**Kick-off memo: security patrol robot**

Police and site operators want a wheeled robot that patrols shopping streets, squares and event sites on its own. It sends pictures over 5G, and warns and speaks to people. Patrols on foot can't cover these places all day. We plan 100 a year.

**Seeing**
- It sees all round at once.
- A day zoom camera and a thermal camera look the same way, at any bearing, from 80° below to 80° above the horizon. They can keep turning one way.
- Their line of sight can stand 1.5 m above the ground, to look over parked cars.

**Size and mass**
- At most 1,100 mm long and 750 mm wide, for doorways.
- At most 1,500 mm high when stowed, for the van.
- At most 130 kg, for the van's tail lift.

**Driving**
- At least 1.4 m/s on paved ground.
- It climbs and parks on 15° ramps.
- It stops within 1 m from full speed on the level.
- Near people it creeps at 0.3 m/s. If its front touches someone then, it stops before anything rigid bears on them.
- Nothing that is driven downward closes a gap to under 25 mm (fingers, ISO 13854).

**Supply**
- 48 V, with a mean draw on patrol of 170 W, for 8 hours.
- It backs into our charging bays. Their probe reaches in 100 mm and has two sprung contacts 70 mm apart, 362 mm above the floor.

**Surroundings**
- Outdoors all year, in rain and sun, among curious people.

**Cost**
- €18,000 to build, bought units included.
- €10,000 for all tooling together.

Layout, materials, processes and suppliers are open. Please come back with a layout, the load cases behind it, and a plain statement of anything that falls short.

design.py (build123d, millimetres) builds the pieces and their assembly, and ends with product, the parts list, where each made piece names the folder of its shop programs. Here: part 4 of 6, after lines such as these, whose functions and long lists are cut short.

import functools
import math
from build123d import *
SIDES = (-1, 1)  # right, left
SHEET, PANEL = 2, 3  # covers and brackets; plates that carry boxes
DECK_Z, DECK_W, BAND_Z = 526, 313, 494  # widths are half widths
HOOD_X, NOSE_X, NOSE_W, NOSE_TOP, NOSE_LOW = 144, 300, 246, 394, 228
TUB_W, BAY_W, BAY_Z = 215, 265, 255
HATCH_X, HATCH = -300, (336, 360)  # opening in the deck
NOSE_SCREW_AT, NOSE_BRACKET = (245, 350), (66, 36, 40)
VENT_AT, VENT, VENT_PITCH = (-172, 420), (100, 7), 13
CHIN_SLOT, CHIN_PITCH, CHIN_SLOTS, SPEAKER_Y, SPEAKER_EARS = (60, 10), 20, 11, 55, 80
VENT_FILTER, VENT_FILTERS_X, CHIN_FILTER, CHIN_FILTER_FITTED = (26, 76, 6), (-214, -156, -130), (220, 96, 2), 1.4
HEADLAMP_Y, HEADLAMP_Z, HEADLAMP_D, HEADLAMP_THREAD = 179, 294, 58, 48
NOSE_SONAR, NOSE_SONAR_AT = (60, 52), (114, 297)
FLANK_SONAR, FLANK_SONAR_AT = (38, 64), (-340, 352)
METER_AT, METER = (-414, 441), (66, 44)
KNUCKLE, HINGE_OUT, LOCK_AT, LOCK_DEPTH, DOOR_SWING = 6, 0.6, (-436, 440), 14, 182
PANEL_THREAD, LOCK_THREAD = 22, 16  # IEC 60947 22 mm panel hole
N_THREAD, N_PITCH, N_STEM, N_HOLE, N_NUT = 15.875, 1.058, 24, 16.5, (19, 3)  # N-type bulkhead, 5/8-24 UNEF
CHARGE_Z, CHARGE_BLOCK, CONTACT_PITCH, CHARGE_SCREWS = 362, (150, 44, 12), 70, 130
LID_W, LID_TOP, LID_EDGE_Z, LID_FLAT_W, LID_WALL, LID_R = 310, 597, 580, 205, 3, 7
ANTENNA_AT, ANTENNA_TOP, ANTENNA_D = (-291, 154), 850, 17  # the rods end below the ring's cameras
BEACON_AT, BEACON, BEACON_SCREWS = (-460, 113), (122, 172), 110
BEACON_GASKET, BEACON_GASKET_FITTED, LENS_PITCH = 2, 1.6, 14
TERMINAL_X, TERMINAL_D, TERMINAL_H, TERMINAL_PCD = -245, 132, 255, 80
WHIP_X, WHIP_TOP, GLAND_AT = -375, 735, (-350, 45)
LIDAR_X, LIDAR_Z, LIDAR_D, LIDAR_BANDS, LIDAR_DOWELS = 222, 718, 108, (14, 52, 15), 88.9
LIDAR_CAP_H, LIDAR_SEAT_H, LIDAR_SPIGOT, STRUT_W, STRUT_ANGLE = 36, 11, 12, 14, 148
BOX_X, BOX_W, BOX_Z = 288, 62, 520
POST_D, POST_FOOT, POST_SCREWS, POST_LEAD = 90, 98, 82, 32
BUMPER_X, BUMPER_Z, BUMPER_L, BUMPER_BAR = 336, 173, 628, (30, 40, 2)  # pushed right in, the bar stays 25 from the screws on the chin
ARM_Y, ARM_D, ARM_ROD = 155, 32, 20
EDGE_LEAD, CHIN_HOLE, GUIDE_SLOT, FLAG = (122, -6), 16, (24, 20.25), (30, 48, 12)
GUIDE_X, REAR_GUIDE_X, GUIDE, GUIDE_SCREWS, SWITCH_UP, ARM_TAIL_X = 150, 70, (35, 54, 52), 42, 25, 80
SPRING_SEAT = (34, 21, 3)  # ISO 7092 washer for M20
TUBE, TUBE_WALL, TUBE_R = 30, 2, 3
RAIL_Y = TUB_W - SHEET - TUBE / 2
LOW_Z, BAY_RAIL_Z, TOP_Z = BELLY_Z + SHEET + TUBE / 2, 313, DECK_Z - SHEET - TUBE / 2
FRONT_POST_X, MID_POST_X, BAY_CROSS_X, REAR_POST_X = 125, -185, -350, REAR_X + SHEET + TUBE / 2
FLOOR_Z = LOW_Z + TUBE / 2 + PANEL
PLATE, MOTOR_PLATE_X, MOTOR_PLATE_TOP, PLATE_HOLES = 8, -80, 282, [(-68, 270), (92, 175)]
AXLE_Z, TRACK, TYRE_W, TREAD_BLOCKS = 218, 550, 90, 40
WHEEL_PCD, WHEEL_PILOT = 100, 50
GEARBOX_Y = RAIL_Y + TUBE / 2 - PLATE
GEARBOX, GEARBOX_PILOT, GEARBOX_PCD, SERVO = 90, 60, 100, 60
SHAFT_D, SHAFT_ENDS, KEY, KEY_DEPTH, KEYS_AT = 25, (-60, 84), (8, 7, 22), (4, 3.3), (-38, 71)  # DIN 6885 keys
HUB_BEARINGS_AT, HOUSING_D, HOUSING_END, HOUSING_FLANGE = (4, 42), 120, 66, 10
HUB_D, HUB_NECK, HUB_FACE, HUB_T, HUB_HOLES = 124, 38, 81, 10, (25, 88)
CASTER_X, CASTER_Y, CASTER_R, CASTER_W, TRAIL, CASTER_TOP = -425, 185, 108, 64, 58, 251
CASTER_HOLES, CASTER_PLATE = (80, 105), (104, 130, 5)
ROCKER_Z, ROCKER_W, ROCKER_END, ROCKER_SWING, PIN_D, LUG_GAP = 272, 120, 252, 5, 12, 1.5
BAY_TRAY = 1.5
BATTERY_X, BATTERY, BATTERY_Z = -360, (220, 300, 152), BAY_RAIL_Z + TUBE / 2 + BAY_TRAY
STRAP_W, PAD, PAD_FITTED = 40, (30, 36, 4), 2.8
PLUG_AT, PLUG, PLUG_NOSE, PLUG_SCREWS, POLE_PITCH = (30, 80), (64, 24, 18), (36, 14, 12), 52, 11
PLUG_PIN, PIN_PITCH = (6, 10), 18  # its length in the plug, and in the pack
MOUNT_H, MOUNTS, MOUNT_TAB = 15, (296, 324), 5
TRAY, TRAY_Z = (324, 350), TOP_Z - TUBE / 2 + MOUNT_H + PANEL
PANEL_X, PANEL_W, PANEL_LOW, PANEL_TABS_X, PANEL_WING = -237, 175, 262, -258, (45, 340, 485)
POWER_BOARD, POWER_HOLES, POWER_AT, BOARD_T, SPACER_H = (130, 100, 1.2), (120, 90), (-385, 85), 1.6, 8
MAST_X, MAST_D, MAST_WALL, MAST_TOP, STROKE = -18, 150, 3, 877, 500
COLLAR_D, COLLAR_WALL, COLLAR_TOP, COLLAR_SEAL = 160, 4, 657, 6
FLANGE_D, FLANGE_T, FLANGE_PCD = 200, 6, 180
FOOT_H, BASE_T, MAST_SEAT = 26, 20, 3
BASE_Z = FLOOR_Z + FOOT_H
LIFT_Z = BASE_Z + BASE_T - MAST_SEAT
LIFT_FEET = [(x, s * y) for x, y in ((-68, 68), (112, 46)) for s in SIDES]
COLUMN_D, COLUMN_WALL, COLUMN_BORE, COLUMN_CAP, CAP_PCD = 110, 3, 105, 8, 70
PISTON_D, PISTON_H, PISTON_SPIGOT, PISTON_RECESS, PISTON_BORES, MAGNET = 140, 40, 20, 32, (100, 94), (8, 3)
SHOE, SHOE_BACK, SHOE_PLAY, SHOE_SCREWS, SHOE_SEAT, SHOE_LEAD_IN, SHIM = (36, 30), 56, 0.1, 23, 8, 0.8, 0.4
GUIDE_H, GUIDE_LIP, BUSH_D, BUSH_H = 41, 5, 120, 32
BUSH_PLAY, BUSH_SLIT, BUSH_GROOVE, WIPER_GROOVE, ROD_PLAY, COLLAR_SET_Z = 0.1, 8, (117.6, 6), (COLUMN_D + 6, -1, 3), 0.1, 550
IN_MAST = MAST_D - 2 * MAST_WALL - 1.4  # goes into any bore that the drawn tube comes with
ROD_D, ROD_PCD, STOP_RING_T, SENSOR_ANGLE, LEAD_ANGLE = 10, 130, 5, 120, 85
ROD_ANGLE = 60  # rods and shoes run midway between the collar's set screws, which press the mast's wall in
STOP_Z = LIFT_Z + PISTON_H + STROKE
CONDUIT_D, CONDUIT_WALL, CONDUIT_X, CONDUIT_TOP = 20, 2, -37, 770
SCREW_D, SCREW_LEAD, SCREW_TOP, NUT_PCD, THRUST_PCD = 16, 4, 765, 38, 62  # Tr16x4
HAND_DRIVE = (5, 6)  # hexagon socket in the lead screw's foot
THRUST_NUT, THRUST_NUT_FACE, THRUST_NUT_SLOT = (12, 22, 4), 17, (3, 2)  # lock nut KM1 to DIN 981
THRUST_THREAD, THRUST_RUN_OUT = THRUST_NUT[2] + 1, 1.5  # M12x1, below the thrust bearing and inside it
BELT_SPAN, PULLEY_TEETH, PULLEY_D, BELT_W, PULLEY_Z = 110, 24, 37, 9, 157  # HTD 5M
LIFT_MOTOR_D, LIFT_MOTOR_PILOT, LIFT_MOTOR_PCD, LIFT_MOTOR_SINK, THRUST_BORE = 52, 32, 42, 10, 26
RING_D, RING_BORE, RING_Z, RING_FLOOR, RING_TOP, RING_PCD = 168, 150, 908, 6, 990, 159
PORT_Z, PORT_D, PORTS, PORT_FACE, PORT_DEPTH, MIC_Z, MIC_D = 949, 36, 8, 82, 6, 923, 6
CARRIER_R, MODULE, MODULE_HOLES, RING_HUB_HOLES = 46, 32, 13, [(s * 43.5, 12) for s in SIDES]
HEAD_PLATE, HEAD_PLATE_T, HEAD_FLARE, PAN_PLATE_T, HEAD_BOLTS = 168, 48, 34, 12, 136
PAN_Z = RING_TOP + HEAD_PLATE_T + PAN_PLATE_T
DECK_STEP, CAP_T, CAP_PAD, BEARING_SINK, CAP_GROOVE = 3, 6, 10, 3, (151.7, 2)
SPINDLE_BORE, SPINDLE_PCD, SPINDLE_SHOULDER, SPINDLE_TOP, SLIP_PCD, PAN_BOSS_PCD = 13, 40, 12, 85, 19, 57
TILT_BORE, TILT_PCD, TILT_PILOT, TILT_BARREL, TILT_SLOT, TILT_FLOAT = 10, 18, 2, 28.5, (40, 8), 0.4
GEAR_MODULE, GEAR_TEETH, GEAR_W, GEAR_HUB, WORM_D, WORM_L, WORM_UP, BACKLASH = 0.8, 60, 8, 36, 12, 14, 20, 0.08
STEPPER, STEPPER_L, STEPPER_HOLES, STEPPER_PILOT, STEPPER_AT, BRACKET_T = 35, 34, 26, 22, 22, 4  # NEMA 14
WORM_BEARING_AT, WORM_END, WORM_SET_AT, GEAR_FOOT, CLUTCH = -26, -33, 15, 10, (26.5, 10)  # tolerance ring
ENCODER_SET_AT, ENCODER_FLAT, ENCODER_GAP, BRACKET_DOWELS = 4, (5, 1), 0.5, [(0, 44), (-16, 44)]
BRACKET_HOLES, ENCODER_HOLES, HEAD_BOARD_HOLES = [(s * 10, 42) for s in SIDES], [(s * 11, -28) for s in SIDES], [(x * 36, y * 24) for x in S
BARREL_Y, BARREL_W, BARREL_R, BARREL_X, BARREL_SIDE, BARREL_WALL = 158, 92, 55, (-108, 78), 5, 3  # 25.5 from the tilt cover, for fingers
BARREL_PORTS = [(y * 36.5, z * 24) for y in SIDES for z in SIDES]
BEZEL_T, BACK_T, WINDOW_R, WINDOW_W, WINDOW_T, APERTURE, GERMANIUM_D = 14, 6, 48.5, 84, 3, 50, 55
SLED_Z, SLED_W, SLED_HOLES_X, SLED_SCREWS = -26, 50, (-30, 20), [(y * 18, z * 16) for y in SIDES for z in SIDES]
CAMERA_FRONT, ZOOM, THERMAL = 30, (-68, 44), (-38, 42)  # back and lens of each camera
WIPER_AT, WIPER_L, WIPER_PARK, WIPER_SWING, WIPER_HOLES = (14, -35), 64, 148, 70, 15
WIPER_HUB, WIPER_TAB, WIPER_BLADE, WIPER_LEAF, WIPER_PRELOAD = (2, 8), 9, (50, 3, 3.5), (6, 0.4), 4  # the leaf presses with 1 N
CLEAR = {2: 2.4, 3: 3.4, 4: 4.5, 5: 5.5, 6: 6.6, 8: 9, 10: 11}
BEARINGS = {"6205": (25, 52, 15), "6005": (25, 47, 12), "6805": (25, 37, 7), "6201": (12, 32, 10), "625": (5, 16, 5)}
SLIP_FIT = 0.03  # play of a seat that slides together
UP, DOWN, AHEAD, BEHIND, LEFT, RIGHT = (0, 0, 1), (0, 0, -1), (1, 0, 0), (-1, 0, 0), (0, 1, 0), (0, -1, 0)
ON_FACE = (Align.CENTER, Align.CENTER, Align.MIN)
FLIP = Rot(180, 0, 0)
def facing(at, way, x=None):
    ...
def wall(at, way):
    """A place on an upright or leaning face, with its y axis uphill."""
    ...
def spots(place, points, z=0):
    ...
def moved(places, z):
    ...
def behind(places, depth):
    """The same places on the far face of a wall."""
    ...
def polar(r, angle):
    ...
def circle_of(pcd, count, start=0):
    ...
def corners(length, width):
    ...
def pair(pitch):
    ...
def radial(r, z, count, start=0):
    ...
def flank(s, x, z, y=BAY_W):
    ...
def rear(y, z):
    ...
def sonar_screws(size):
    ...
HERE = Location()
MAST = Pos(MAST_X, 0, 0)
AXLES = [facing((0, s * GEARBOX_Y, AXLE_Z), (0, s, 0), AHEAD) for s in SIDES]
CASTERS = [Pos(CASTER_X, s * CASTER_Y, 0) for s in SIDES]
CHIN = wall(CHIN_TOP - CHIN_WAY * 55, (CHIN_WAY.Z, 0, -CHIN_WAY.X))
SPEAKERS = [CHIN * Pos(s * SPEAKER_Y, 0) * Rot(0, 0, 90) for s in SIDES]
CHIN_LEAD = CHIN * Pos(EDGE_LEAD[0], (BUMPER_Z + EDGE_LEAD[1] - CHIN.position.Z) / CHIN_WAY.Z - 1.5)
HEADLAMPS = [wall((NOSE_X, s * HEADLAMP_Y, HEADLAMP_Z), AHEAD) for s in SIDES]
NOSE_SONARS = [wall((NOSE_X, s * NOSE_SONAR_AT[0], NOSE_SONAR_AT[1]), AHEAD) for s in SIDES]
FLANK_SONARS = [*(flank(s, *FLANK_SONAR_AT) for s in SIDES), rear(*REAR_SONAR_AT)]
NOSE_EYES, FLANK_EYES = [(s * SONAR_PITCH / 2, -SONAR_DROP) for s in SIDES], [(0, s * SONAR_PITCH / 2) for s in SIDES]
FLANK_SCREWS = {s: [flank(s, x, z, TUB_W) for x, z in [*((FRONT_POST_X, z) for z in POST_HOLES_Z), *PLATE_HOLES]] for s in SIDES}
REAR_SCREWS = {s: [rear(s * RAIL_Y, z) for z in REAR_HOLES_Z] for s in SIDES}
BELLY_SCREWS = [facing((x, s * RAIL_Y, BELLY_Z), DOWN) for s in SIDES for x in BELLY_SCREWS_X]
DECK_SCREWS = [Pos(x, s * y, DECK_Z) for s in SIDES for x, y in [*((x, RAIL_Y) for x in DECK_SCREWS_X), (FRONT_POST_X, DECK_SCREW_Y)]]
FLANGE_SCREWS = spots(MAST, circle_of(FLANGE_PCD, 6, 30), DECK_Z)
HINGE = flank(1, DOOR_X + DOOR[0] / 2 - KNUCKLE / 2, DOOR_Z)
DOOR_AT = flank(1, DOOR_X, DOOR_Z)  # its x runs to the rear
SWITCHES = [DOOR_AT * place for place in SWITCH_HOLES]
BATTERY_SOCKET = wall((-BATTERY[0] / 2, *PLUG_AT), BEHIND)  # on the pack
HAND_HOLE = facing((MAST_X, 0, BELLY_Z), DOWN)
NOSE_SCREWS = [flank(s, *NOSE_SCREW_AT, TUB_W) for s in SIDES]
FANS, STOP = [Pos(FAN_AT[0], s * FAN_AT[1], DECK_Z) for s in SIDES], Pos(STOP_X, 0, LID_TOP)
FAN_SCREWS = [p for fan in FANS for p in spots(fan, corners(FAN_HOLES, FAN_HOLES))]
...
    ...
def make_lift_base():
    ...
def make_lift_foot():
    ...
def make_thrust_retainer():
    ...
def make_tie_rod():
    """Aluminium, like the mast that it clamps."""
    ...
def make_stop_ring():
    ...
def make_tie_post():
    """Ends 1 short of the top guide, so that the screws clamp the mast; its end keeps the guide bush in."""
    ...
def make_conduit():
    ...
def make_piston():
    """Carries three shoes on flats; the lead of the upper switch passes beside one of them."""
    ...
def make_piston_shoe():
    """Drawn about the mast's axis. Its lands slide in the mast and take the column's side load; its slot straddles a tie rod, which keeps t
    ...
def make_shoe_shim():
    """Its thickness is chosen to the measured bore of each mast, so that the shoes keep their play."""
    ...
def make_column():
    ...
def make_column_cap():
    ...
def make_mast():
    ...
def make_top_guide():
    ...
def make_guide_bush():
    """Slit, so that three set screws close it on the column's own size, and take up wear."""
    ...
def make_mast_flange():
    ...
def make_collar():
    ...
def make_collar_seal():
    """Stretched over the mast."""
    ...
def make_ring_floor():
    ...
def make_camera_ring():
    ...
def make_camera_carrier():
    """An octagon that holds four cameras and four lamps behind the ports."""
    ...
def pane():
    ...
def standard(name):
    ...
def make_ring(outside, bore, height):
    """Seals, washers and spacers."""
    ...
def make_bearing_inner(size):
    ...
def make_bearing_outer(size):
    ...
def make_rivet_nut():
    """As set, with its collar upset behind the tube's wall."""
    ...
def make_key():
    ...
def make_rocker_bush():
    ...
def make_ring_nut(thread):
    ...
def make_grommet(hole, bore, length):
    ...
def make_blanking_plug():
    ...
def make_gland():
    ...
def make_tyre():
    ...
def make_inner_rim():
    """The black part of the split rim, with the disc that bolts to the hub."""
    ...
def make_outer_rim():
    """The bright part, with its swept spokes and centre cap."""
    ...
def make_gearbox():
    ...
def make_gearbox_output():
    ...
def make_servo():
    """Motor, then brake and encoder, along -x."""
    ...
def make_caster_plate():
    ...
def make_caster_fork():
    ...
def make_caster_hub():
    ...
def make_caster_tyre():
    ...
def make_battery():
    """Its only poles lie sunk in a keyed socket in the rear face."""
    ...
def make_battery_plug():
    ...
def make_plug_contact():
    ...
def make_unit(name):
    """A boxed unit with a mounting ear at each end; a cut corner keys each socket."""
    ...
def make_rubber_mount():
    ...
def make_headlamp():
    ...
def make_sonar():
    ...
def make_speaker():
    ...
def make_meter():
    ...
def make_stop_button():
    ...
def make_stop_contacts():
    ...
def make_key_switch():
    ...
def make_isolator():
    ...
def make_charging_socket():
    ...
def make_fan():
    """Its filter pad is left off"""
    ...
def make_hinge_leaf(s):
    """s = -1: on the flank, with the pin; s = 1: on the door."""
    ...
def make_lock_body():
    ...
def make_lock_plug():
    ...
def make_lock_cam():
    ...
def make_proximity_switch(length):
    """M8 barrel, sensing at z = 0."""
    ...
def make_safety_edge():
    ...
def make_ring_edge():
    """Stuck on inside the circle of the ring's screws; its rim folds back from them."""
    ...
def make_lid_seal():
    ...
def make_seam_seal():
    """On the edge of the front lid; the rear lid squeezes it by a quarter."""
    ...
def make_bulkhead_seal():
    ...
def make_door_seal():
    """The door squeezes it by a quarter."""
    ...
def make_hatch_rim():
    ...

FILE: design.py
# Bought units on the lids and the hood


def make_antenna_base():
    with BuildPart() as base:
        turned((0, -N_STEM), (N_THREAD, -N_STEM, 0.6), (N_THREAD, 0), (26, 0), (26, 8), (22, 8), (22, 24), (ANTENNA_D + 3, 26), (ANTENNA_D + 3, 58), (ANTENNA_D + 0.1, 58), (ANTENNA_D + 0.1, 34), (0, 34))
        hexagon(26, 8, 18)
    return base.part


def make_antenna_nut():
    with BuildPart() as nut:
        hexagon(N_NUT[0], 0, N_NUT[1])
        holes([Pos(0, 0, N_NUT[1])], N_THREAD, N_NUT[1])
    return nut.part


def make_antenna_rod():
    top = ANTENNA_TOP - LID_TOP
    with BuildPart() as rod:
        turned((0, 34), (ANTENNA_D, 34), (ANTENNA_D, top - 20), (22, top - 20), (22, top, 2), (0, top))
    return rod.part


def make_whip():
    top = WHIP_TOP - LID_TOP
    with BuildPart() as whip:
        turned((0, -12), (12, -12), (12, 0), (28, 0), (26, 8), (8, 24), (3, 26), (3, 62), (7, 62), (7, 78), (3, 78), (3, top - 8), (5, top - 8), (5, top), (0, top))
    return whip.part


def make_beacon_gasket():
    with BuildPart() as gasket:
        slab([side + 2 for side in BEACON], -BEACON_GASKET / 2, BEACON_GASKET / 2, 23)
        holes(spots(HERE, BEACON_HOLES, BEACON_GASKET / 2), CLEAR[4], BEACON_GASKET)
        holes([Pos(0, 0, BEACON_GASKET / 2)], 12.5, BEACON_GASKET)
    return gasket.part


def make_beacon_base():
    with BuildPart() as base:
        with BuildSketch():
            RectangleRounded(*BEACON, 22)
        extrude(amount=15, taper=22)
        holes(behind(spots(HERE, BEACON_HOLES), 0), 4, 10)
    return base.part


def make_beacon_lens():
    with BuildPart() as lens:
        slab((BEACON[0] - 16, BEACON[1] - 16), 15, 33, 16)
        fillet(lens.edges().group_by(Axis.Z)[-1], 11)
        for k in range(-4, 5):
            slab((BEACON[0] - 44, 3), 32, 33, place=Pos(0, k * LENS_PITCH), mode=Mode.SUBTRACT)
        for k in range(-2, 3):
            slab((3, BEACON[1] - 44), 32, 33, place=Pos(k * LENS_PITCH, 0), mode=Mode.SUBTRACT)
    return lens.part


def make_terminal_foot():
    with BuildPart() as foot:
        turned((0, 0), (TERMINAL_D - 6, 0), (TERMINAL_D - 6, 12), (0, 12))
        holes(behind(spots(HERE, circle_of(TERMINAL_PCD, 3)), 0), 4, 10)
    return foot.part


def make_terminal():
    with BuildPart() as terminal:
        turned((0, 12), (TERMINAL_D, 12, 2), (TERMINAL_D, TERMINAL_H, 2), (TERMINAL_D - 14, TERMINAL_H), (TERMINAL_D - 18, TERMINAL_H - 4), (0, TERMINAL_H - 4))
    return terminal.part


def make_lidar_band(k):
    """Base, window and top."""
    low = sum(LIDAR_BANDS[:k])
    with BuildPart() as band:
        turned((0, low), (LIDAR_D - k % 2, low), (LIDAR_D - k % 2, low + LIDAR_BANDS[k]), (0, low + LIDAR_BANDS[k]))
        if k == 0:
            holes([FLIP], 6.35, 9)
            holes(behind(spots(HERE, pair(LIDAR_DOWELS)), 0), 4.1, 6)
    return band.part


def make_lidar_screw():
    with BuildPart() as screw:
        turned((0, -19), (6.35, -19, 0.6), (6.35, 0), (9.5, 0), (9.5, 6.35, 0.6), (0, 6.35))
        hexagon(4.76, 3, 7, Mode.SUBTRACT)
    return screw.part


# Bought units of the lift and the head


def make_lead_screw():
    bore, _, width = BEARINGS["6201"]
    shoulder = LIFT_Z - width - THRUST_THREAD
    with BuildPart() as screw:
        turned((0, PULLEY_Z + 1), (10, PULLEY_Z + 1, 0.5), (10, shoulder), (bore, shoulder, 0.5), (bore, LIFT_Z), (18, LIFT_Z), (18, LIFT_Z + 6), (SCREW_D, LIFT_Z + 6), (SCREW_D, SCREW_TOP, 1.5), (0, SCREW_TOP))
        block(10, (4.5, 6), (PULLEY_Z, PULLEY_Z + 10), Mode.SUBTRACT)
        hexagon(HAND_DRIVE[0], PULLEY_Z, PULLEY_Z + 1 + HAND_DRIVE[1], Mode.SUBTRACT)
    return screw.part


def make_thrust_nut():
    """Clamps the bearing's inner ring, so that the screw can't be drawn out upward."""
    (bore, outside, height), (width, depth) = THRUST_NUT, THRUST_NUT_SLOT
    relief = (outside - THRUST_NUT_FACE) / 2 * math.tan(math.radians(30))
    with BuildPart() as nut:
        turned((bore, 0), (THRUST_NUT_FACE, 0), (outside, relief), (outside, height), (bore, height))
        with PolarLocations(outside / 2, 4):
            Box(2 * depth, width, height, align=ON_FACE, mode=Mode.SUBTRACT)
    return nut.part


def make_lead_nut():
    with BuildPart() as nut:
        turned((SCREW_D + 0.1, -10), (48, -10), (48, 0), (28, 0), (28, 34, 0.5), (SCREW_D + 0.1, 34))
        holes(spots(HERE, circle_of(NUT_PCD, 4, 45)), 5, 10)
    return nut.part


def make_magnet():
    with BuildPart() as magnet:
        turned((0, -MAGNET[1]), (MAGNET[0], -MAGNET[1], 0.3), (MAGNET[0], 0, 0.3), (0, 0))
        countersunk([HERE], 2, MAGNET[1])
    return magnet.part


def make_pulley(flanged):
    top = LIFT_Z - BEARINGS["6201"][2] - THRUST_THREAD - PULLEY_Z
    with BuildPart() as pulley:
        ring(PULLEY_D, 10, 10, 12 + BELT_W)
        holes(spots(HERE, circle_of(PULLEY_D - 1.2, PULLEY_TEETH), 12 + BELT_W), 3.1, 2 + BELT_W)
        for outside, z0, z1 in ((26, 0, 10), (18, 12 + BELT_W, top), *[(PULLEY_D + 6, z, z + 1) for z in (9, 12 + BELT_W) if flanged]):
            ring(outside, 10, z0, z1)
        holes(radial(13, 4.5, 1, 90), 4, 9)
    return pulley.part


def make_belt():
    with BuildPart() as belt:  # its teeth are left off
        with BuildSketch():
            SlotCenterToCenter(BELT_SPAN, PULLEY_D + 3.6)
            SlotCenterToCenter(BELT_SPAN, PULLEY_D, mode=Mode.SUBTRACT)
        extrude(amount=BELT_W)
    return belt.part


def make_lift_motor():
    with BuildPart() as motor:
        turned((10.2, 20), (10.2, -2), (LIFT_MOTOR_PILOT, -2), (LIFT_MOTOR_PILOT, 0), (LIFT_MOTOR_D, 0), (LIFT_MOTOR_D, 54), (LIFT_MOTOR_D - 2, 54), (LIFT_MOTOR_D - 2, 145), (40, 145), (40, 162, 2), (0, 162), (0, 20))
        holes(behind(spots(HERE, circle_of(LIFT_MOTOR_PCD, 4, 45)), 0), 4, 10)
    return motor.part


def motor_shaft(d, inside, out, flat):
    with BuildPart() as shaft:
        turned((0, -inside), (d, -inside), (d, out, 0.3), (0, out))
        block((-d, 0.5 - d / 2), d, (out - flat, out), Mode.SUBTRACT)
    return shaft.part


def make_lift_motor_shaft():
    return motor_shaft(10, 19.8, BASE_Z + BASE_T - LIFT_MOTOR_SINK - PULLEY_Z - 1, 12)


def make_stepper():
    with BuildPart() as stepper:
        slab((STEPPER, STEPPER), -STEPPER_L, 0)
        chamfer(stepper.edges().filter_by(Axis.Z), 3)
        ring(STEPPER_PILOT, 5.2, 0, 2)
        holes([HERE], 5.2, 20)
        holes(spots(HERE, corners(STEPPER_HOLES, STEPPER_HOLES)), 3, 5)
    return stepper.part


def make_stepper_shaft():
    return motor_shaft(5, 19.8, 16, 12)


def make_wiper_motor():
    with BuildPart() as motor:
        turned((0, -40), (20, -40, 1), (20, 0), (3.2, 0), (3.2, -10), (0, -10))
        holes(spots(HERE, pair(WIPER_HOLES)), 2, 5)
    return motor.part


def make_wiper_shaft():
    return motor_shaft(3, 9.8, SHEET + BEZEL_T + WIPER_HUB[1] + 1, 8)


def make_wiper_blade():
    length, width, height = WIPER_BLADE
    with BuildPart() as blade:
        slab([(s * y, z) for s in SIDES for y, z in ((0.3, 0), (0.3, 1.2), (width / 2, 2), (width / 2, height))[::s]], WIPER_L - length, WIPER_L, place=wall((0, 0, 0), AHEAD))
    return blade.part


def make_encoder_ring():
    """Also spaces the worm wheel from the bearing."""
    bore = SHAFT_D + SLIP_FIT
    with BuildPart() as track:
        turned((bore, -BEARING_SINK, 0.3), (28.6, -BEARING_SINK), (28.6, 1), (GEAR_HUB, 1, 0.3), (GEAR_HUB, GEAR_FOOT, 0.3), (bore, GEAR_FOOT, 0.3))
        holes(ENCODER_SET, 4, 9)
    return track.part


def make_encoder_head():
    y = ENCODER_HOLES[0][1]
    with BuildPart() as head:
        block(12, (y - 7, -GEAR_HUB / 2 - ENCODER_GAP), (0, 14))
        slab((30, 8), 0, 3, 3, Pos(0, y))
        holes(spots(HERE, ENCODER_HOLES, 3), CLEAR[3], 3)
    return head.part


def make_slip_ring():
    with BuildPart() as stator:
        turned((0, -26), (12.5, -26), (12.5, 0), (SHAFT_D, 0), (SHAFT_D, 2), (8.2, 2), (8.2, -20), (0, -20))
        holes(spots(HERE, circle_of(SLIP_PCD, 3, 90), 2), CLEAR[3])
    return stator.part


def make_slip_ring_rotor():
    with BuildPart() as rotor:
        turned((0, -19.8), (8, -19.8), (8, 10), (0, 10))
    return rotor.part


def make_ring_module(lens, reach):
    """A camera or lamp board with its lens."""
    with BuildPart() as module:
        slab((MODULE, MODULE), 0, 1.6, 2)
        turned((0, 1.6), (18, 1.6), (18, 12), (lens, 12), (lens, reach, 1), (0, reach))
        holes(spots(HERE, circle_of(2 * MODULE_HOLES, 2, 90), 1.6), 2.4, 1.6)
    return module.part


def make_ring_switch():
    """A board with its sockets below."""
    with BuildPart() as switch:
        slab((96, 34), 0, BOARD_T, 2)
        block(56, 26, (-4, 0))
        block(30, 20, (BOARD_T, 6))
        holes(spots(HERE, RING_HUB_HOLES, BOARD_T), 2.4, BOARD_T)
    return switch.part


def make_disc(d, height):
    with BuildPart() as disc:
        Cylinder(d / 2, height, align=ON_FACE)
    return disc.part


def make_zoom_window():
    with BuildPart() as window:
        pane()
        fillet(window.edges().filter_by(Axis.Z), 4)
        holes([Pos(*WIPER_AT)], 3.6, WINDOW_T)
    return window.part


def make_head_camera(back, lens):
    """Drawn as the sled is."""
    with BuildPart() as camera:
        block((back, CAMERA_FRONT), SLED_W, (SLED_Z, -SLED_Z))
        with Locations(wall((CAMERA_FRONT, 0, 0), AHEAD)):
            Cylinder(lens / 2, BARREL_X[1] + BEZEL_T - 2 * WINDOW_T - CAMERA_FRONT, align=ON_FACE)
        holes([Pos(x, 0, SLED_Z) * FLIP for x in SLED_HOLES_X], 3, 6)
    return camera.part


if __name__ == "__main__":
    AT, STANDARD = {}, {}

    def put(name, piece, *places):
        AT[name] = [p for place in places for p in (place if isinstance(place, list) else [place])]
        return [place * piece for place in AT[name]]

    def fix(name, size, *places):
        STANDARD[name] = size
        return put(name, standard(size), *places)

    def each(frames, *places):
        return [frame * p for frame in frames for place in places for p in (place if isinstance(place, list) else [place])]

    def lifted(z):
        return Pos(0, 0, z)

    ACROSS = Rot(0, 0, 90)
    STANDING = lambda x, y, way: facing((x, y, 0), way, UP)
    TABS = lambda points, z: [Pos(x, y, z - TUBE / 2) * Rot(0, 0, 0 if y > 0 else 180) for x, y in points]
    COVER_SCREWS = BELLY_SCREWS + DECK_SCREWS + [p for s in SIDES for p in FLANK_SCREWS[s][:2] + moved(REAR_SCREWS[s], -SHEET)]
    ROCKER = Pos(CASTER_X, 0, ROCKER_Z)
    ROCKER_ENDS = [ROCKER * wall((s * ROCKER_W / 2, 0, 0), (s, 0, 0)) for s in SIDES]
    LUG_OUT = LUG_GAP + PLATE
    CASTER_WHEELS = each(CASTERS, wall((-TRAIL, 0, CASTER_R), RIGHT))
    CASTER_BOLTS = each(CASTERS, spots(HERE, corners(*CASTER_HOLES), CASTER_TOP + PANEL))
    HUB_BEARINGS = each(AXLES, [lifted(z) for z in HUB_BEARINGS_AT])
    HUB_END = lifted(SHAFT_ENDS[1] + 1)
    SHAFT_SCREWS = [lifted(SHAFT_ENDS[0] - 7) * FLIP, HUB_END * lifted(PANEL)]
    BATTERY_AT = Pos(BATTERY_X, 0, BATTERY_Z)
    BATTERY_PLUG = BATTERY_AT * BATTERY_SOCKET
    POWER_SPOTS = spots(Pos(*POWER_AT), POWER_SCREWS, TRAY_Z)
    BAR = facing((BUMPER_X + BUMPER_BAR[0] / 2, 0, BUMPER_Z), AHEAD, LEFT)
    ARMS = [wall((GUIDE_X, s * ARM_Y, BUMPER_Z), AHEAD) for s in SIDES]
    LOCK = flank(1, *LOCK_AT)
    LIGHTS = moved(BEACONS, BEACON_GASKET_FITTED)
    CHARGER = rear(0, CHARGE_Z)
    LIDAR = Pos(LIDAR_X, 0, LIDAR_Z)
    POST_SPOTS = spots(Pos(LIDAR_X, 0, BOX_Z), corners(POST_SCREWS, POST_SCREWS))
    LIFT_MOTOR = MAST * Pos(BELT_SPAN, 0, BASE_Z + BASE_T - LIFT_MOTOR_SINK)
    PULLEYS = [MAST * Pos(x, 0, PULLEY_Z) for x in (0, BELT_SPAN)]
    THRUST = MAST * lifted(LIFT_Z - BEARINGS["6201"][2])
    SENSOR = MAST * Pos(*polar(ROD_PCD / 2, SENSOR_ANGLE))
    PORT_FACES = each([MAST], radial(PORT_FACE, PORT_Z, PORTS))
    MODULES = each([MAST], radial(CARRIER_R, PORT_Z, PORTS))
    PAN_BEARINGS = [MAST * lifted(PAN_Z + SPINDLE_SHOULDER), PAN * lifted(-BEARING_SINK - BEARINGS["6005"][2])]
    SLIP = MAST * lifted(PAN_Z + SPINDLE_TOP)
    TILT_BEARINGS = moved(CAPS, -CAP_PAD)
    WORM_BEARINGS = each(DRIVES, WORM * lifted(WORM_BEARING_AT))
    TUBES = [BARRELS[0] * Rot(0, 0, 180), BARRELS[1]]
    FRONTS, BACKS = moved(BARRELS, BARREL_X[1] + BEZEL_T), moved(BARRELS, BARREL_X[0])
    SLEDS = [TILT * Pos(0, s * BARREL_Y) for s in SIDES]
    WIPER = FRONTS[0] * Pos(*WIPER_AT)
    WIPER_ARM = WIPER * Rot(0, 0, WIPER_PARK)
    WIPER_PLATE_AT = FRONTS[0] * WIPER_MOUNT
    STUD_NUTS = each(BACKS, behind(spots(HERE, BARREL_PORTS), BACK_T))
    FLAGS = each(ARMS, radial(FLAG[1] - FLAG[0] / 2, -FLAG[2] / 2, 1, 90))
    PISTON, TOP_GUIDE = MAST * lifted(LIFT_Z), MAST * lifted(MAST_TOP) * Rot(0, 0, ROD_ANGLE)
    HEAD_BOLT_SPOTS = spots(MAST, corners(HEAD_BOLTS, HEAD_BOLTS), PAN_Z)
    SHAFT_ENDS_AT = each(TUBES, facing((TILT_PILOT - BARREL_W / 2, 0, 0), AHEAD, UP))

    assembly = Compound(children=[
        *put("Lower rail", make_lower_rail(), [Pos(0, s * RAIL_Y, LOW_Z) * FLIP for s in SIDES]),  # Lower rail
        *put("Top rail", make_top_rail(), [Pos(0, s * RAIL_Y, TOP_Z) for s in SIDES]),  # Top rail
        *put("Bay rail", make_bay_rail(), [Pos(0, s * RAIL_Y, BAY_RAIL_Z) for s in SIDES]),  # Bay rail
        *put("Cross rail", make_cross_rail(), [Pos(x, 0, z) * ACROSS for x, z in ((FRONT_POST_X, LOW_Z), (MID_POST_X, LOW_Z), (REAR_POST_X, TOP_Z))]),  # Cross rail
        *put("Drilled cross rail", make_drilled_cross_rail(), [Pos(x, 0, z) * ACROSS for x, z in ((BAY_CROSS_X, BAY_RAIL_Z), (FRONT_POST_X, TOP_Z), (REAR_POST_X, BAY_RAIL_Z))]),  # Drilled cross rail
        *put("Post", make_post(), [STANDING(FRONT_POST_X, s * RAIL_Y, (0, s, 0)) for s in SIDES], [STANDING(MID_POST_X, s * RAIL_Y, AHEAD) for s in SIDES]),  # Post
        *put("Rear post", make_rear_post(), [STANDING(REAR_POST_X, s * RAIL_Y, BEHIND) for s in SIDES]),  # Rear post
        *put("Floor", make_floor(), HERE),  # Floor
        *put("Motor plate", make_motor_plate(), [wall((0, y, AXLE_Z), RIGHT) for y in (-GEARBOX_Y - PLATE, GEARBOX_Y)]),  # Motor plate
        *put("Battery tray", make_battery_tray(), HERE),  # Battery tray
        *put("Rocker lug", make_rocker_lug(), moved(ROCKER_ENDS, LUG_GAP)),  # Rocker lug
        *put("Mount tab", make_mount_tab(), TABS(MOUNT_SPOTS + [(PANEL_TABS_X, s * MOUNTS[1] / 2) for s in SIDES], TOP_Z)),  # Mount tab
        *put("Panel fork", make_panel_fork(), TABS([(PANEL_X - PANEL / 2, s * MOUNTS[1] / 2) for s in SIDES], BAY_RAIL_Z)),  # Panel fork
        *put("Rivet nut", make_rivet_nut(), moved(BATTERY_SCREWS, -BAY_TRAY), moved(COVER_SCREWS, -SHEET)),  # Rivet nut
        # Drive wheels
        *put("Gearbox", make_gearbox(), AXLES),  # Gearbox
        *put("Gearbox output", make_gearbox_output(), AXLES),  # Gearbox output
        *put("Servo", make_servo(), AXLES),  # Servo
        *put("Hub housing", make_hub_housing(), AXLES),  # Hub housing
        *put("Hub shaft", make_hub_shaft(), AXLES),  # Hub shaft
        *put("Hub bearing inner", make_bearing_inner("6205"), HUB_BEARINGS),  # Hub bearing inner
        *put("Hub bearing outer", make_bearing_outer("6205"), HUB_BEARINGS),  # Hub bearing outer
        *put("Hub seal", make_ring(47, HUB_NECK, 7), moved(AXLES, HOUSING_END - 7)),  # Hub seal
        *put("Key", make_key(), each(AXLES, [facing((SHAFT_D / 2 - KEY_DEPTH[0], 0, z), AHEAD, UP) for z in KEYS_AT])),  # Key
        *put("Wheel hub", make_wheel_hub(), AXLES),  # Wheel hub
        *put("Hub washer", make_hub_washer(), each(AXLES, HUB_END)),  # Hub washer
        *put("Lock washer", make_ring(13.5, 8.7, 2.5), each(AXLES, SHAFT_SCREWS)),  # Lock washer
        *fix("Output screw", "ISO4762 M8x20", each(AXLES, SHAFT_SCREWS[0] * lifted(2.5))),  # Output screw
        *fix("Hub screw", "ISO4762 M8x20", each(AXLES, SHAFT_SCREWS[1] * lifted(2.5))),  # Hub screw
        *fix("Housing screw", "ISO4762 M8x30", each(AXLES, spots(HERE, circle_of(GEARBOX_PCD, 4, 45), PLATE + HOUSING_FLANGE))),  # Housing screw
        *put("Tyre", make_tyre(), AXLES),  # Tyre
        *put("Inner rim", make_inner_rim(), AXLES),  # Inner rim
        *put("Outer rim", make_outer_rim(), AXLES),  # Outer rim
        *fix("Wheel bolt", "ISO4762 M10x16", each(AXLES, spots(HERE, circle_of(WHEEL_PCD, 4, 45), HUB_FACE + 6))),  # Wheel bolt
        # Casters
        *put("Rocker", make_rocker(), ROCKER),  # Rocker
        *put("Rocker bush", make_rocker_bush(), ROCKER_ENDS),  # Rocker bush
        *put("Rocker pin", make_rocker_pin(), ROCKER_ENDS[0] * lifted(LUG_OUT) * FLIP),  # Rocker pin
        *fix("Rocker nut", "ISO7040 M10", ROCKER_ENDS[1] * lifted(LUG_OUT)),  # Rocker nut
        *put("Caster plate", make_caster_plate(), CASTERS),  # Caster plate
        *put("Caster fork", make_caster_fork(), CASTERS),  # Caster fork
        *put("Caster hub", make_caster_hub(), CASTER_WHEELS),  # Caster hub
        *put("Caster tyre", make_caster_tyre(), CASTER_WHEELS),  # Caster tyre
        *fix("Caster bolt", "ISO4762 M8x20", CASTER_BOLTS),  # Caster bolt
        *fix("Caster nut", "ISO7040 M8", behind(CASTER_BOLTS, PANEL + CASTER_PLATE[2])),  # Caster nut
        # Battery and electronics
        *put("Battery", make_battery(), BATTERY_AT),  # Battery
        *put("Battery plug", make_battery_plug(), BATTERY_PLUG),  # Battery plug
        *put("Plug contact", make_plug_contact(), spots(BATTERY_PLUG, pair(PIN_PITCH), -PLUG_NOSE[2])),  # Plug contact
        *fix("Plug screw", "ISO4762 M4x25", spots(BATTERY_PLUG, pair(PLUG_SCREWS), PLUG[2])),  # Plug screw
        *put("Battery pad", make_battery_pad(), spots(Pos(BAY_CROSS_X, 0) * ACROSS, pair(BATTERY[1] - PAD[0] - 8), BATTERY_Z + BATTERY[2] + PAD_FITTED)),  # Battery pad
        *put("Battery strap", make_battery_strap(), Pos(BAY_CROSS_X, 0, BATTERY_Z) * ACROSS),  # Battery strap
        *fix("Strap screw", "ISO7380 M5x12", moved(BATTERY_SCREWS[:2], SHEET)),  # Strap screw
        *put("Battery stop", make_battery_stop(), HERE),  # Battery stop
        *fix("Battery stop screw", "ISO7380 M5x12", moved(BATTERY_SCREWS[2:], SHEET)),  # Battery stop screw
        *put("Rubber mount", make_rubber_mount(), spots(HERE, MOUNT_SPOTS, TOP_Z - TUBE / 2)),  # Rubber mount
        *put("Electronics tray", make_electronics_tray(), HERE),  # Electronics tray
        *fix("Tray screw", "ISO4762 M5x8", spots(HERE, MOUNT_SPOTS, TRAY_Z)),  # Tray screw
        *put("Drive panel", make_drive_panel(), HERE),  # Drive panel
        *fix("Panel screw", "ISO7380 M5x10", PANEL_SCREWS),  # Panel screw
        *put("Computer", make_unit("Computer"), unit_places("Computer")),  # Computer

        *put("Video recorder", make_unit("Video recorder"), unit_places("Video recorder")),  # Video recorder
        *put("Ethernet switch", make_unit("Ethernet switch"), unit_places("Ethernet switch")),  # Ethernet switch
        *put("Motion controller", make_unit("Motion controller"), unit_places("Motion controller")),  # Motion controller
        *put("Router", make_unit("Router"), unit_places("Router")),  # Router
        *put("Fuse block", make_unit("Fuse block"), unit_places("Fuse block")),  # Fuse block
        *put("Dock diode", make_unit("Dock diode"), unit_places("Dock diode")),  # Dock diode
        *put("Servo drive", make_unit("Servo drive"), unit_places("Servo drive")),  # Servo drive
        *put("Converter 24 V", make_unit("Converter 24 V"), unit_places("Converter 24 V")),  # Converter 24 V
        *put("Converter 12 V", make_unit("Converter 12 V"), unit_places("Converter 12 V")),  # Converter 12 V
        *put("Lift driver", make_unit("Lift driver"), unit_places("Lift driver")),  # Lift driver
        *put("Contactor", make_unit("Contactor"), unit_places("Contactor")),  # Contactor
        *put("Safety relay", make_unit("Safety relay"), unit_places("Safety relay")),  # Safety relay
        *put("Axis relay", make_unit("Axis relay"), unit_places("Axis relay")),  # Axis relay
        *put("Brake relay", make_unit("Brake relay"), unit_places("Brake relay")),  # Brake relay
        *put("Slope sensor", make_unit("Slope sensor"), unit_places("Slope sensor")),  # Slope sensor
        *put("Mast coupler", make_unit("Mast coupler"), unit_places("Mast coupler")),  # Mast coupler
        *put("Amplifier", make_unit("Amplifier"), unit_places("Amplifier")),  # Amplifier
        *fix("Tray unit screw", "ISO4762 M4x8", moved(unit_screws("tray"), SHEET)),  # Tray unit screw
        *fix("Tray unit nut", "CLINCH M4", behind(unit_screws("tray"), PANEL)),  # Tray unit nut
        *fix("Panel unit screw", "ISO4762 M4x8", moved(unit_screws("panel"), SHEET)),  # Panel unit screw
        *fix("Panel unit nut", "CLINCH M4", behind(unit_screws("panel"), PANEL)),  # Panel unit nut
        *fix("Amplifier screw", "ISO4762 M4x8", moved(unit_screws("floor"), SHEET)),  # Amplifier screw
        *fix("Amplifier nut", "CLINCH M4", behind(unit_screws("floor"), PANEL)),  # Amplifier nut
        *put("Power board", make_power_board(), Pos(*POWER_AT, TRAY_Z + SPACER_H)),  # Power board
        *put("Power board spacer", make_ring(6, 3.2, SPACER_H), POWER_SPOTS),  # Power board spacer
        *fix("Power board screw", "ISO4762 M3x14", moved(POWER_SPOTS, SPACER_H + POWER_BOARD[2])),  # Power board screw
        # Body
        *put("Belly", make_belly(), HERE),  # Belly
        *fix("Belly screw", "ISO7380 M5x10", BELLY_SCREWS),  # Belly screw
        *put("Belly plug", make_blanking_plug(), HAND_HOLE),  # Belly plug
        *put("Chin grommet", make_grommet(CHIN_HOLE, 11, 4), CHIN_LEAD),  # Chin grommet
        *put("Chin filter", make_chin_filter(), CHIN * lifted(-SHEET + (CHIN_FILTER[2] - CHIN_FILTER_FITTED) / 2)),  # Chin filter
        *put("Speaker", make_speaker(), behind(SPEAKERS, SHEET + CHIN_FILTER_FITTED)),  # Speaker
        *fix("Speaker screw", "ISO7380 M4x8", each(SPEAKERS, spots(HERE, pair(SPEAKER_EARS)))),  # Speaker screw
        *put("Right flank", make_right_flank(), HERE),  # Right flank
        *put("Left flank", make_left_flank(), HERE),  # Left flank
        *fix("Flank screw", "ISO7380 M5x10", FLANK_SCREWS[-1], FLANK_SCREWS[1]),  # Flank screw
        *put("Vent filter", make_vent_filter(), behind([flank(1, x, VENT_AT[1], TUB_W) for x in VENT_FILTERS_X], SHEET)),  # Vent filter
        *put("Battery meter", make_meter(), flank(-1, *METER_AT)),  # Battery meter
        *put("Door", make_door(), DOOR_AT),  # Door
        *put("Hinge pin leaf", make_hinge_leaf(-1), HINGE),  # Hinge pin leaf
        *put("Hinge door leaf", make_hinge_leaf(1), HINGE),  # Hinge door leaf
        *put("Lock body", make_lock_body(), LOCK),  # Lock body
        *put("Lock plug", make_lock_plug(), LOCK),  # Lock plug
        *put("Lock cam", make_lock_cam(), LOCK),  # Lock cam
        *fix("Cam screw", "ISO4762 M5x8", behind([LOCK], LOCK_DEPTH + SHEET)),  # Cam screw
        *fix("Lock nut", "ISO4035 M16x1.5", behind([LOCK], SHEET)),  # Lock nut
        *put("Switch panel", make_switch_panel(), DOOR_AT),  # Switch panel
        *put("Door seal", make_door_seal(), DOOR_AT),  # Door seal
        *put("Isolator", make_isolator(), SWITCHES[0]),  # Isolator
        *put("Charging socket", make_charging_socket(), SWITCHES[1]),  # Charging socket
        *put("Key switch", make_key_switch(), SWITCHES[2]),  # Key switch
        *put("Rear wall", make_rear_wall(), HERE),  # Rear wall
        *fix("Rear wall screw", "ISO7380 M5x12", REAR_SCREWS[-1], REAR_SCREWS[1]),  # Rear wall screw
        *put("Panel nut", make_ring_nut(PANEL_THREAD), behind([flank(-1, *METER_AT)], SHEET), behind(SWITCHES, PANEL), behind([STOP], SHEET)),  # Panel nut
        *put("Charging block", make_charging_block(), CHARGER),  # Charging block
        *put("Charging contact", make_charging_contact(), spots(CHARGER, pair(CONTACT_PITCH), CHARGE_BLOCK[2])),  # Charging contact
        *fix("Contact nut", "ISO4032 M8", behind(spots(CHARGER, pair(CONTACT_PITCH)), 0)),  # Contact nut
        *fix("Block nut", "CLINCH M4", behind(spots(CHARGER, pair(CHARGE_SCREWS)), SHEET)),  # Block nut
        *fix("Block screw", "ISO7380 M4x20", spots(CHARGER, pair(CHARGE_SCREWS), CHARGE_BLOCK[2])),  # Block screw
        *put("Flank sonar plate", make_flank_sonar_plate(), FLANK_SONARS),  # Flank sonar plate
        *put("Flank sonar", make_sonar(), each(FLANK_SONARS, spots(HERE, FLANK_EYES, SHEET))),  # Flank sonar
        *fix("Flank sonar screw", "ISO7380 M3x6", each(FLANK_SONARS, spots(HERE, sonar_screws(FLANK_SONAR), SHEET))),  # Flank sonar screw
        *fix("Flank sonar nut", "CLINCH M3", behind(each(FLANK_SONARS, spots(HERE, sonar_screws(FLANK_SONAR))), SHEET)),  # Flank sonar nut
        *put("Nose", make_nose(), HERE),  # Nose
        *fix("Deck screw", "ISO7380 M5x10", DECK_SCREWS),  # Deck screw
        *fix("Flange nut", "CLINCH M6", behind(FLANGE_SCREWS, SHEET)),  # Flange nut
        *put("Nose bracket", make_nose_bracket(), [facing((NOSE_X - SHEET, s * (TUB_W - SHEET), NOSE_SCREW_AT[1]), (0, s, 0), AHEAD) for s in SIDES]),  # Nose bracket
        *fix("Nose nut", "CLINCH M5", behind(NOSE_SCREWS, 2 * SHEET)),  # Nose nut
        *fix("Nose screw", "ISO7380 M5x10", NOSE_SCREWS),  # Nose screw
        *put("Fan", make_fan(), FANS),  # Fan
        *fix("Fan screw", "ISO7380 M3x10", behind(FAN_SCREWS, SHEET)),  # Fan screw
        *put("Satellite receiver", make_unit("Satellite receiver"), unit_places("Satellite receiver")),  # Satellite receiver
        *fix("Receiver screw", "ISO4762 M4x8", moved(unit_screws("deck"), SHEET)),  # Receiver screw
        *fix("Receiver nut", "CLINCH M4", behind(unit_screws("deck"), SHEET)),  # Receiver nut
        *put("Hatch rim", make_hatch_rim(), Pos(HATCH_X, 0, DECK_Z)),  # Hatch rim
        *put("Headlamp", make_headlamp(), HEADLAMPS),  # Headlamp
        *put("Headlamp nut", make_ring_nut(HEADLAMP_THREAD), behind(HEADLAMPS, SHEET)),  # Headlamp nut
        *put("Nose sonar plate", make_nose_sonar_plate(), NOSE_SONARS),  # Nose sonar plate
        *put("Nose sonar", make_sonar(), each(NOSE_SONARS, spots(HERE, NOSE_EYES, SHEET))),  # Nose sonar
        *fix("Nose sonar screw", "ISO7380 M3x6", each(NOSE_SONARS, spots(HERE, sonar_screws(NOSE_SONAR), SHEET))),  # Nose sonar screw
        *fix("Nose sonar nut", "CLINCH M3", behind(each(NOSE_SONARS, spots(HERE, sonar_screws(NOSE_SONAR))), SHEET)),  # Nose sonar nut
        # Lids
        *put("Lid bracket", make_lid_bracket(), each(LID_BRACKETS, facing((0, 0, 0), LEFT, DOWN))),  # Lid bracket
        *fix("Lid nut", "CLINCH M4", behind(LID_SCREWS, LID_WALL + SHEET)),  # Lid nut
        *put("Lid seal", make_lid_seal(), HERE),  # Lid seal
        *put("Seam bulkhead", make_seam_bulkhead(), HERE),  # Seam bulkhead
        *put("Bulkhead seal", make_bulkhead_seal(), HERE),  # Bulkhead seal
        *put("Bulkhead grommet", make_grommet(10, 5, 5), BULKHEAD_HOLE),  # Bulkhead grommet
        *put("Front lid", make_front_lid(), HERE),  # Front lid
        *put("Flashing ring", make_flashing_ring(), MAST * lifted(LID_TOP - LID_WALL)),  # Flashing ring
        *put("Seam seal", make_seam_seal(), HERE),  # Seam seal
        *put("Rear lid", make_rear_lid(), HERE),  # Rear lid
        *put("Lid washer", make_ring(9, 4.2, 1), LID_HEADS),  # Lid washer
        *fix("Lid screw", "ISO7380 M4x8", moved(LID_HEADS, 1)),  # Lid screw
        *put("Stop button", make_stop_button(), STOP),  # Stop button
        *put("Stop contacts", make_stop_contacts(), STOP),  # Stop contacts
        *put("Antenna base", make_antenna_base(), ANTENNAS),  # Antenna base
        *put("Antenna rod", make_antenna_rod(), ANTENNAS),  # Antenna rod
        *put("Antenna doubler", make_antenna_doubler(), moved(ANTENNAS, -SHEET)),  # Antenna doubler
        *put("Antenna nut", make_antenna_nut(), behind(ANTENNAS, SHEET + PANEL)),  # Antenna nut
        *put("Whip", make_whip(), WHIP),  # Whip
        *put("Gland", make_gland(), GLANDS),  # Gland
        *fix("Gland nut", "ISO4035 M12x1.5", behind([WHIP, *GLANDS], SHEET)),  # Gland nut
        *put("Beacon gasket", make_beacon_gasket(), moved(BEACONS, BEACON_GASKET_FITTED / 2)),  # Beacon gasket
        *put("Blue beacon base", make_beacon_base(), LIGHTS[0]),  # Blue beacon base
        *put("Blue beacon lens", make_beacon_lens(), LIGHTS[0]),  # Blue beacon lens
        *put("Red beacon base", make_beacon_base(), LIGHTS[1]),  # Red beacon base
        *put("Red beacon lens", make_beacon_lens(), LIGHTS[1]),  # Red beacon lens
        *put("Terminal foot", make_terminal_foot(), TERMINAL),  # Terminal foot
        *put("Terminal", make_terminal(), TERMINAL),  # Terminal
        *fix("Lid unit screw", "ISO7380 M4x10", behind(each(BEACONS, spots(HERE, BEACON_HOLES)) + spots(TERMINAL, circle_of(TERMINAL_PCD, 3)), SHEET)),  # Lid unit screw
        # Lidar
        *put("Lidar box", make_lidar_box(), HERE),  # Lidar box
        *fix("Box nut", "CLINCH M4", behind(POST_SPOTS, SHEET)),  # Box nut
        *put("Lidar foot", make_lidar_foot(), Pos(LIDAR_X, 0, BOX_Z)),  # Lidar foot
        *put("Lidar post", make_lidar_post(), LIDAR * lifted(-LIDAR_SEAT_H)),  # Lidar post
        *put("Post grommet", make_grommet(10, 5, 5), each([LIDAR], radial(POST_D / 2, -LIDAR_SEAT_H - POST_LEAD, 1, 180))),  # Post grommet
        *fix("Post screw", "ISO7380 M4x8", moved(POST_SPOTS, SHEET)),  # Post screw
        *put("Lidar seat", make_lidar_seat(), LIDAR * lifted(-LIDAR_SEAT_H)),  # Lidar seat
        *fix("Seat screw", "ISO7380 M3x10", each([LIDAR], radial(POST_D / 2, -LIDAR_SEAT_H - LIDAR_SPIGOT / 2, 3, -30))),  # Seat screw
        *fix("Lidar dowel", "ISO2338 4x10", spots(LIDAR, pair(LIDAR_DOWELS), -5.5)),  # Lidar dowel
        *put("Lidar base", make_lidar_band(0), LIDAR),  # Lidar base
        *put("Lidar window", make_lidar_band(1), LIDAR),  # Lidar window
        *put("Lidar top", make_lidar_band(2), LIDAR),  # Lidar top
        *put("Lidar screw", make_lidar_screw(), behind([LIDAR], LIDAR_SEAT_H)),  # Lidar screw
        *put("Lidar cap", make_lidar_cap(), LIDAR * lifted(sum(LIDAR_BANDS[:2]))),  # Lidar cap
        # Bumper
        *put("Bumper bar", make_bumper_bar(), BAR),  # Bumper bar
        *put("Bumper plug", make_bumper_plug(), [BAR * wall((s * BUMPER_L / 2, 0, 0), (s, 0, 0)) for s in SIDES]),  # Bumper plug
        *put("Safety edge", make_safety_edge(), BAR * lifted(BUMPER_BAR[0] / 2)),  # Safety edge
        *put("Grommet", make_grommet(6, 3, 5), BAR * Pos(*EDGE_LEAD, -BUMPER_BAR[0] / 2) * FLIP, MAST * Pos(*polar(ROD_PCD / 2, LEAD_ANGLE), STOP_Z + STOP_RING_T)),  # Grommet
        *put("Bumper arm", make_bumper_arm(), ARMS),  # Bumper arm
        *fix("Bar screw", "ISO4762 M8x16", moved(ARMS, BUMPER_X - GUIDE_X + BUMPER_BAR[2])),  # Bar screw
        *put("Seat washer", make_ring(*SPRING_SEAT), moved(ARMS, GUIDE[0])),  # Seat washer
        *put("Bumper spring", make_bumper_spring(), moved(ARMS, GUIDE[0] + SPRING_SEAT[2])),  # Bumper spring
        *put("Bumper guide", make_bumper_guide(), GUIDES),  # Bumper guide
        *fix("Guide screw", "ISO4762 M5x60", each(GUIDES, spots(HERE, GUIDE_HOLES, GUIDE[2]))),  # Guide screw
        *fix("Guide nut", "CLINCH M5", behind(each(GUIDES, spots(HERE, GUIDE_HOLES)), PANEL)),  # Guide nut
        *put("Bumper switch", make_proximity_switch(41), each(ARMS, Pos(0, SWITCH_UP, 1))),  # Bumper switch
        *fix("Bumper switch nut", "ISO4035 M8x1", each(ARMS, Pos(0, SWITCH_UP, GUIDE[0]))),  # Bumper switch nut
        *put("Bumper flag", make_bumper_flag(), ARMS),  # Bumper flag
        *fix("Flag screw", "ISO4762 M5x35", FLAGS),  # Flag screw
        # Lift
        *put("Lift base", make_lift_base(), MAST),  # Lift base
        *put("Lift foot", make_lift_foot(), spots(MAST, LIFT_FEET, FLOOR_Z)),  # Lift foot
        *fix("Base screw", "ISO4762 M6x30", spots(MAST, LIFT_FEET, BASE_Z + BASE_T)),  # Base screw
        *fix("Foot screw", "ISO4762 M6x14", behind(spots(MAST, LIFT_FEET, FLOOR_Z), PANEL)),  # Foot screw
        *put("Thrust bearing inner", make_bearing_inner("6201"), THRUST),  # Thrust bearing inner
        *put("Thrust bearing outer", make_bearing_outer("6201"), THRUST),  # Thrust bearing outer
        *put("Thrust retainer", make_thrust_retainer(), MAST * lifted(LIFT_Z)),  # Thrust retainer
        *fix("Thrust screw", "ISO7380 M4x10", spots(MAST, circle_of(THRUST_PCD, 2, 90), LIFT_Z + SHEET)),  # Thrust screw
        *put("Lead screw", make_lead_screw(), MAST),  # Lead screw
        *put("Thrust nut", make_thrust_nut(), THRUST * FLIP),  # Thrust nut
        *put("Lead nut", make_lead_nut(), MAST * lifted(LIFT_Z + PISTON_RECESS)),  # Lead nut
        *fix("Nut screw", "ISO4762 M5x16", spots(PISTON, circle_of(NUT_PCD, 4, 45), PISTON_H)),  # Nut screw
        *put("Lift motor", make_lift_motor(), LIFT_MOTOR),  # Lift motor
        *put("Lift motor shaft", make_lift_motor_shaft(), LIFT_MOTOR * FLIP * ACROSS),  # Lift motor shaft
        *fix("Lift motor screw", "ISO10642 M4x16", behind(spots(LIFT_MOTOR, circle_of(LIFT_MOTOR_PCD, 4, 45)), BASE_T - LIFT_MOTOR_SINK)),  # Lift motor screw
        *put("Screw pulley", make_pulley(True), PULLEYS[0]),  # Screw pulley
        *put("Motor pulley", make_pulley(False), PULLEYS[1]),  # Motor pulley
        *fix("Pulley screw", "ISO4026 M4x8", each(PULLEYS, radial(12.5, 4.5, 1, 90))),  # Pulley screw
        *put("Belt", make_belt(), MAST * Pos(BELT_SPAN / 2, 0, PULLEY_Z + 11)),  # Belt
        *put("Tie rod", make_tie_rod(), spots(MAST, RODS, LIFT_Z)),  # Tie rod
        *put("Conduit", make_conduit(), MAST * Pos(CONDUIT_X, 0)),  # Conduit
        *put("Lift switch", make_proximity_switch(26), SENSOR * lifted(LIFT_Z - 1) * FLIP, SENSOR * lifted(STOP_Z + 1)),  # Lift switch
        *fix("Lift switch nut", "ISO4035 M8x1", SENSOR * lifted(BASE_Z) * FLIP, SENSOR * lifted(STOP_Z + STOP_RING_T) * ACROSS),  # Lift switch nut
        *put("Piston", make_piston(), PISTON),  # Piston
        *put("Shoe shim", make_shoe_shim(), each([PISTON], SHOES)),  # Shoe shim
        *put("Piston shoe", make_piston_shoe(), [PISTON * Rot(0, 0, ROD_ANGLE + angle) for angle in (0, 120, 240)]),  # Piston shoe
        *fix("Shoe screw", "ISO4762 M4x16", each(each([PISTON], SHOES), spots(HERE, pair(SHOE_SCREWS), SHOE_SEAT))),  # Shoe screw
        *put("Magnet", make_magnet(), each([PISTON], MAGNETS)),  # Magnet
        *fix("Magnet screw", "ISO10642 M2x8", each([PISTON], MAGNETS)),  # Magnet screw
        *put("Column", make_column(), MAST),  # Column
        *put("Column cap", make_column_cap(), MAST * lifted(RING_Z)),  # Column cap
        *fix("Column screw", "ISO10642 M3x8", each([MAST], radial(COLUMN_D / 2, LIFT_Z + PISTON_H + PISTON_SPIGOT / 2, 3, 30))),  # Column screw
        *put("Stop ring", make_stop_ring(), MAST * lifted(STOP_Z + STOP_RING_T)),  # Stop ring
        *put("Tie post", make_tie_post(), spots(MAST, RODS, STOP_Z + STOP_RING_T)),  # Tie post
        *put("Mast", make_mast(), MAST),  # Mast
        *put("Top guide", make_top_guide(), TOP_GUIDE),  # Top guide
        *put("Guide bush", make_guide_bush(), TOP_GUIDE * lifted(GUIDE_LIP - GUIDE_H)),  # Guide bush
        *fix("Bush screw", "ISO4026 M5x12", each([TOP_GUIDE], moved(BUSH_SCREWS, (BUSH_GROOVE[0] - IN_MAST) / 2 + 12))),  # Bush screw
        *put("Column wiper", make_ring(WIPER_GROOVE[0], COLUMN_D, WIPER_GROOVE[2] - WIPER_GROOVE[1]), TOP_GUIDE * lifted(WIPER_GROOVE[1])),  # Column wiper
        *fix("Top guide screw", "ISO4762 M6x45", spots(MAST, RODS, MAST_TOP + GUIDE_LIP - 7)),  # Top guide screw
        *put("Mast flange", make_mast_flange(), MAST * lifted(DECK_Z)),  # Mast flange
        *put("Collar", make_collar(), MAST),  # Collar
        *fix("Flange screw", "ISO4762 M6x14", moved(FLANGE_SCREWS, FLANGE_T)),  # Flange screw
        *fix("Collar screw", "ISO4026 M5x6", each([MAST], radial(MAST_D / 2 + 6, COLLAR_SET_Z, 3))),  # Collar screw
        *put("Collar seal", make_collar_seal(), MAST * lifted(COLLAR_TOP)),  # Collar seal
        # Camera ring
        *put("Ring floor", make_ring_floor(), MAST * lifted(RING_Z)),  # Ring floor
        *put("Ring edge", make_ring_edge(), MAST * lifted(RING_Z)),  # Ring edge
        *put("Camera carrier", make_camera_carrier(), MAST),  # Camera carrier
        *put("Ring camera", make_ring_module(13, 28), MODULES[::2]),  # Ring camera
        *put("Ring lamp", make_ring_module(16, 26), MODULES[1::2]),  # Ring lamp
        *fix("Module screw", "TAPPING 2.2x6.5", each(MODULES, spots(HERE, circle_of(2 * MODULE_HOLES, 2, 90), 1.6))),  # Module screw
        *put("Ring switch", make_ring_switch(), MAST * lifted(PORT_Z + 20)),  # Ring switch
        *fix("Ring switch screw", "TAPPING 2.2x6.5", spots(MAST, RING_HUB_HOLES, PORT_Z + 20 + BOARD_T)),  # Ring switch screw
        *put("Camera ring", make_camera_ring(), MAST),  # Camera ring
        *fix("Ring screw", "ISO10642 M3x12", behind(spots(MAST, circle_of(RING_PCD, 4, 22.5), RING_Z), 0)),  # Ring screw
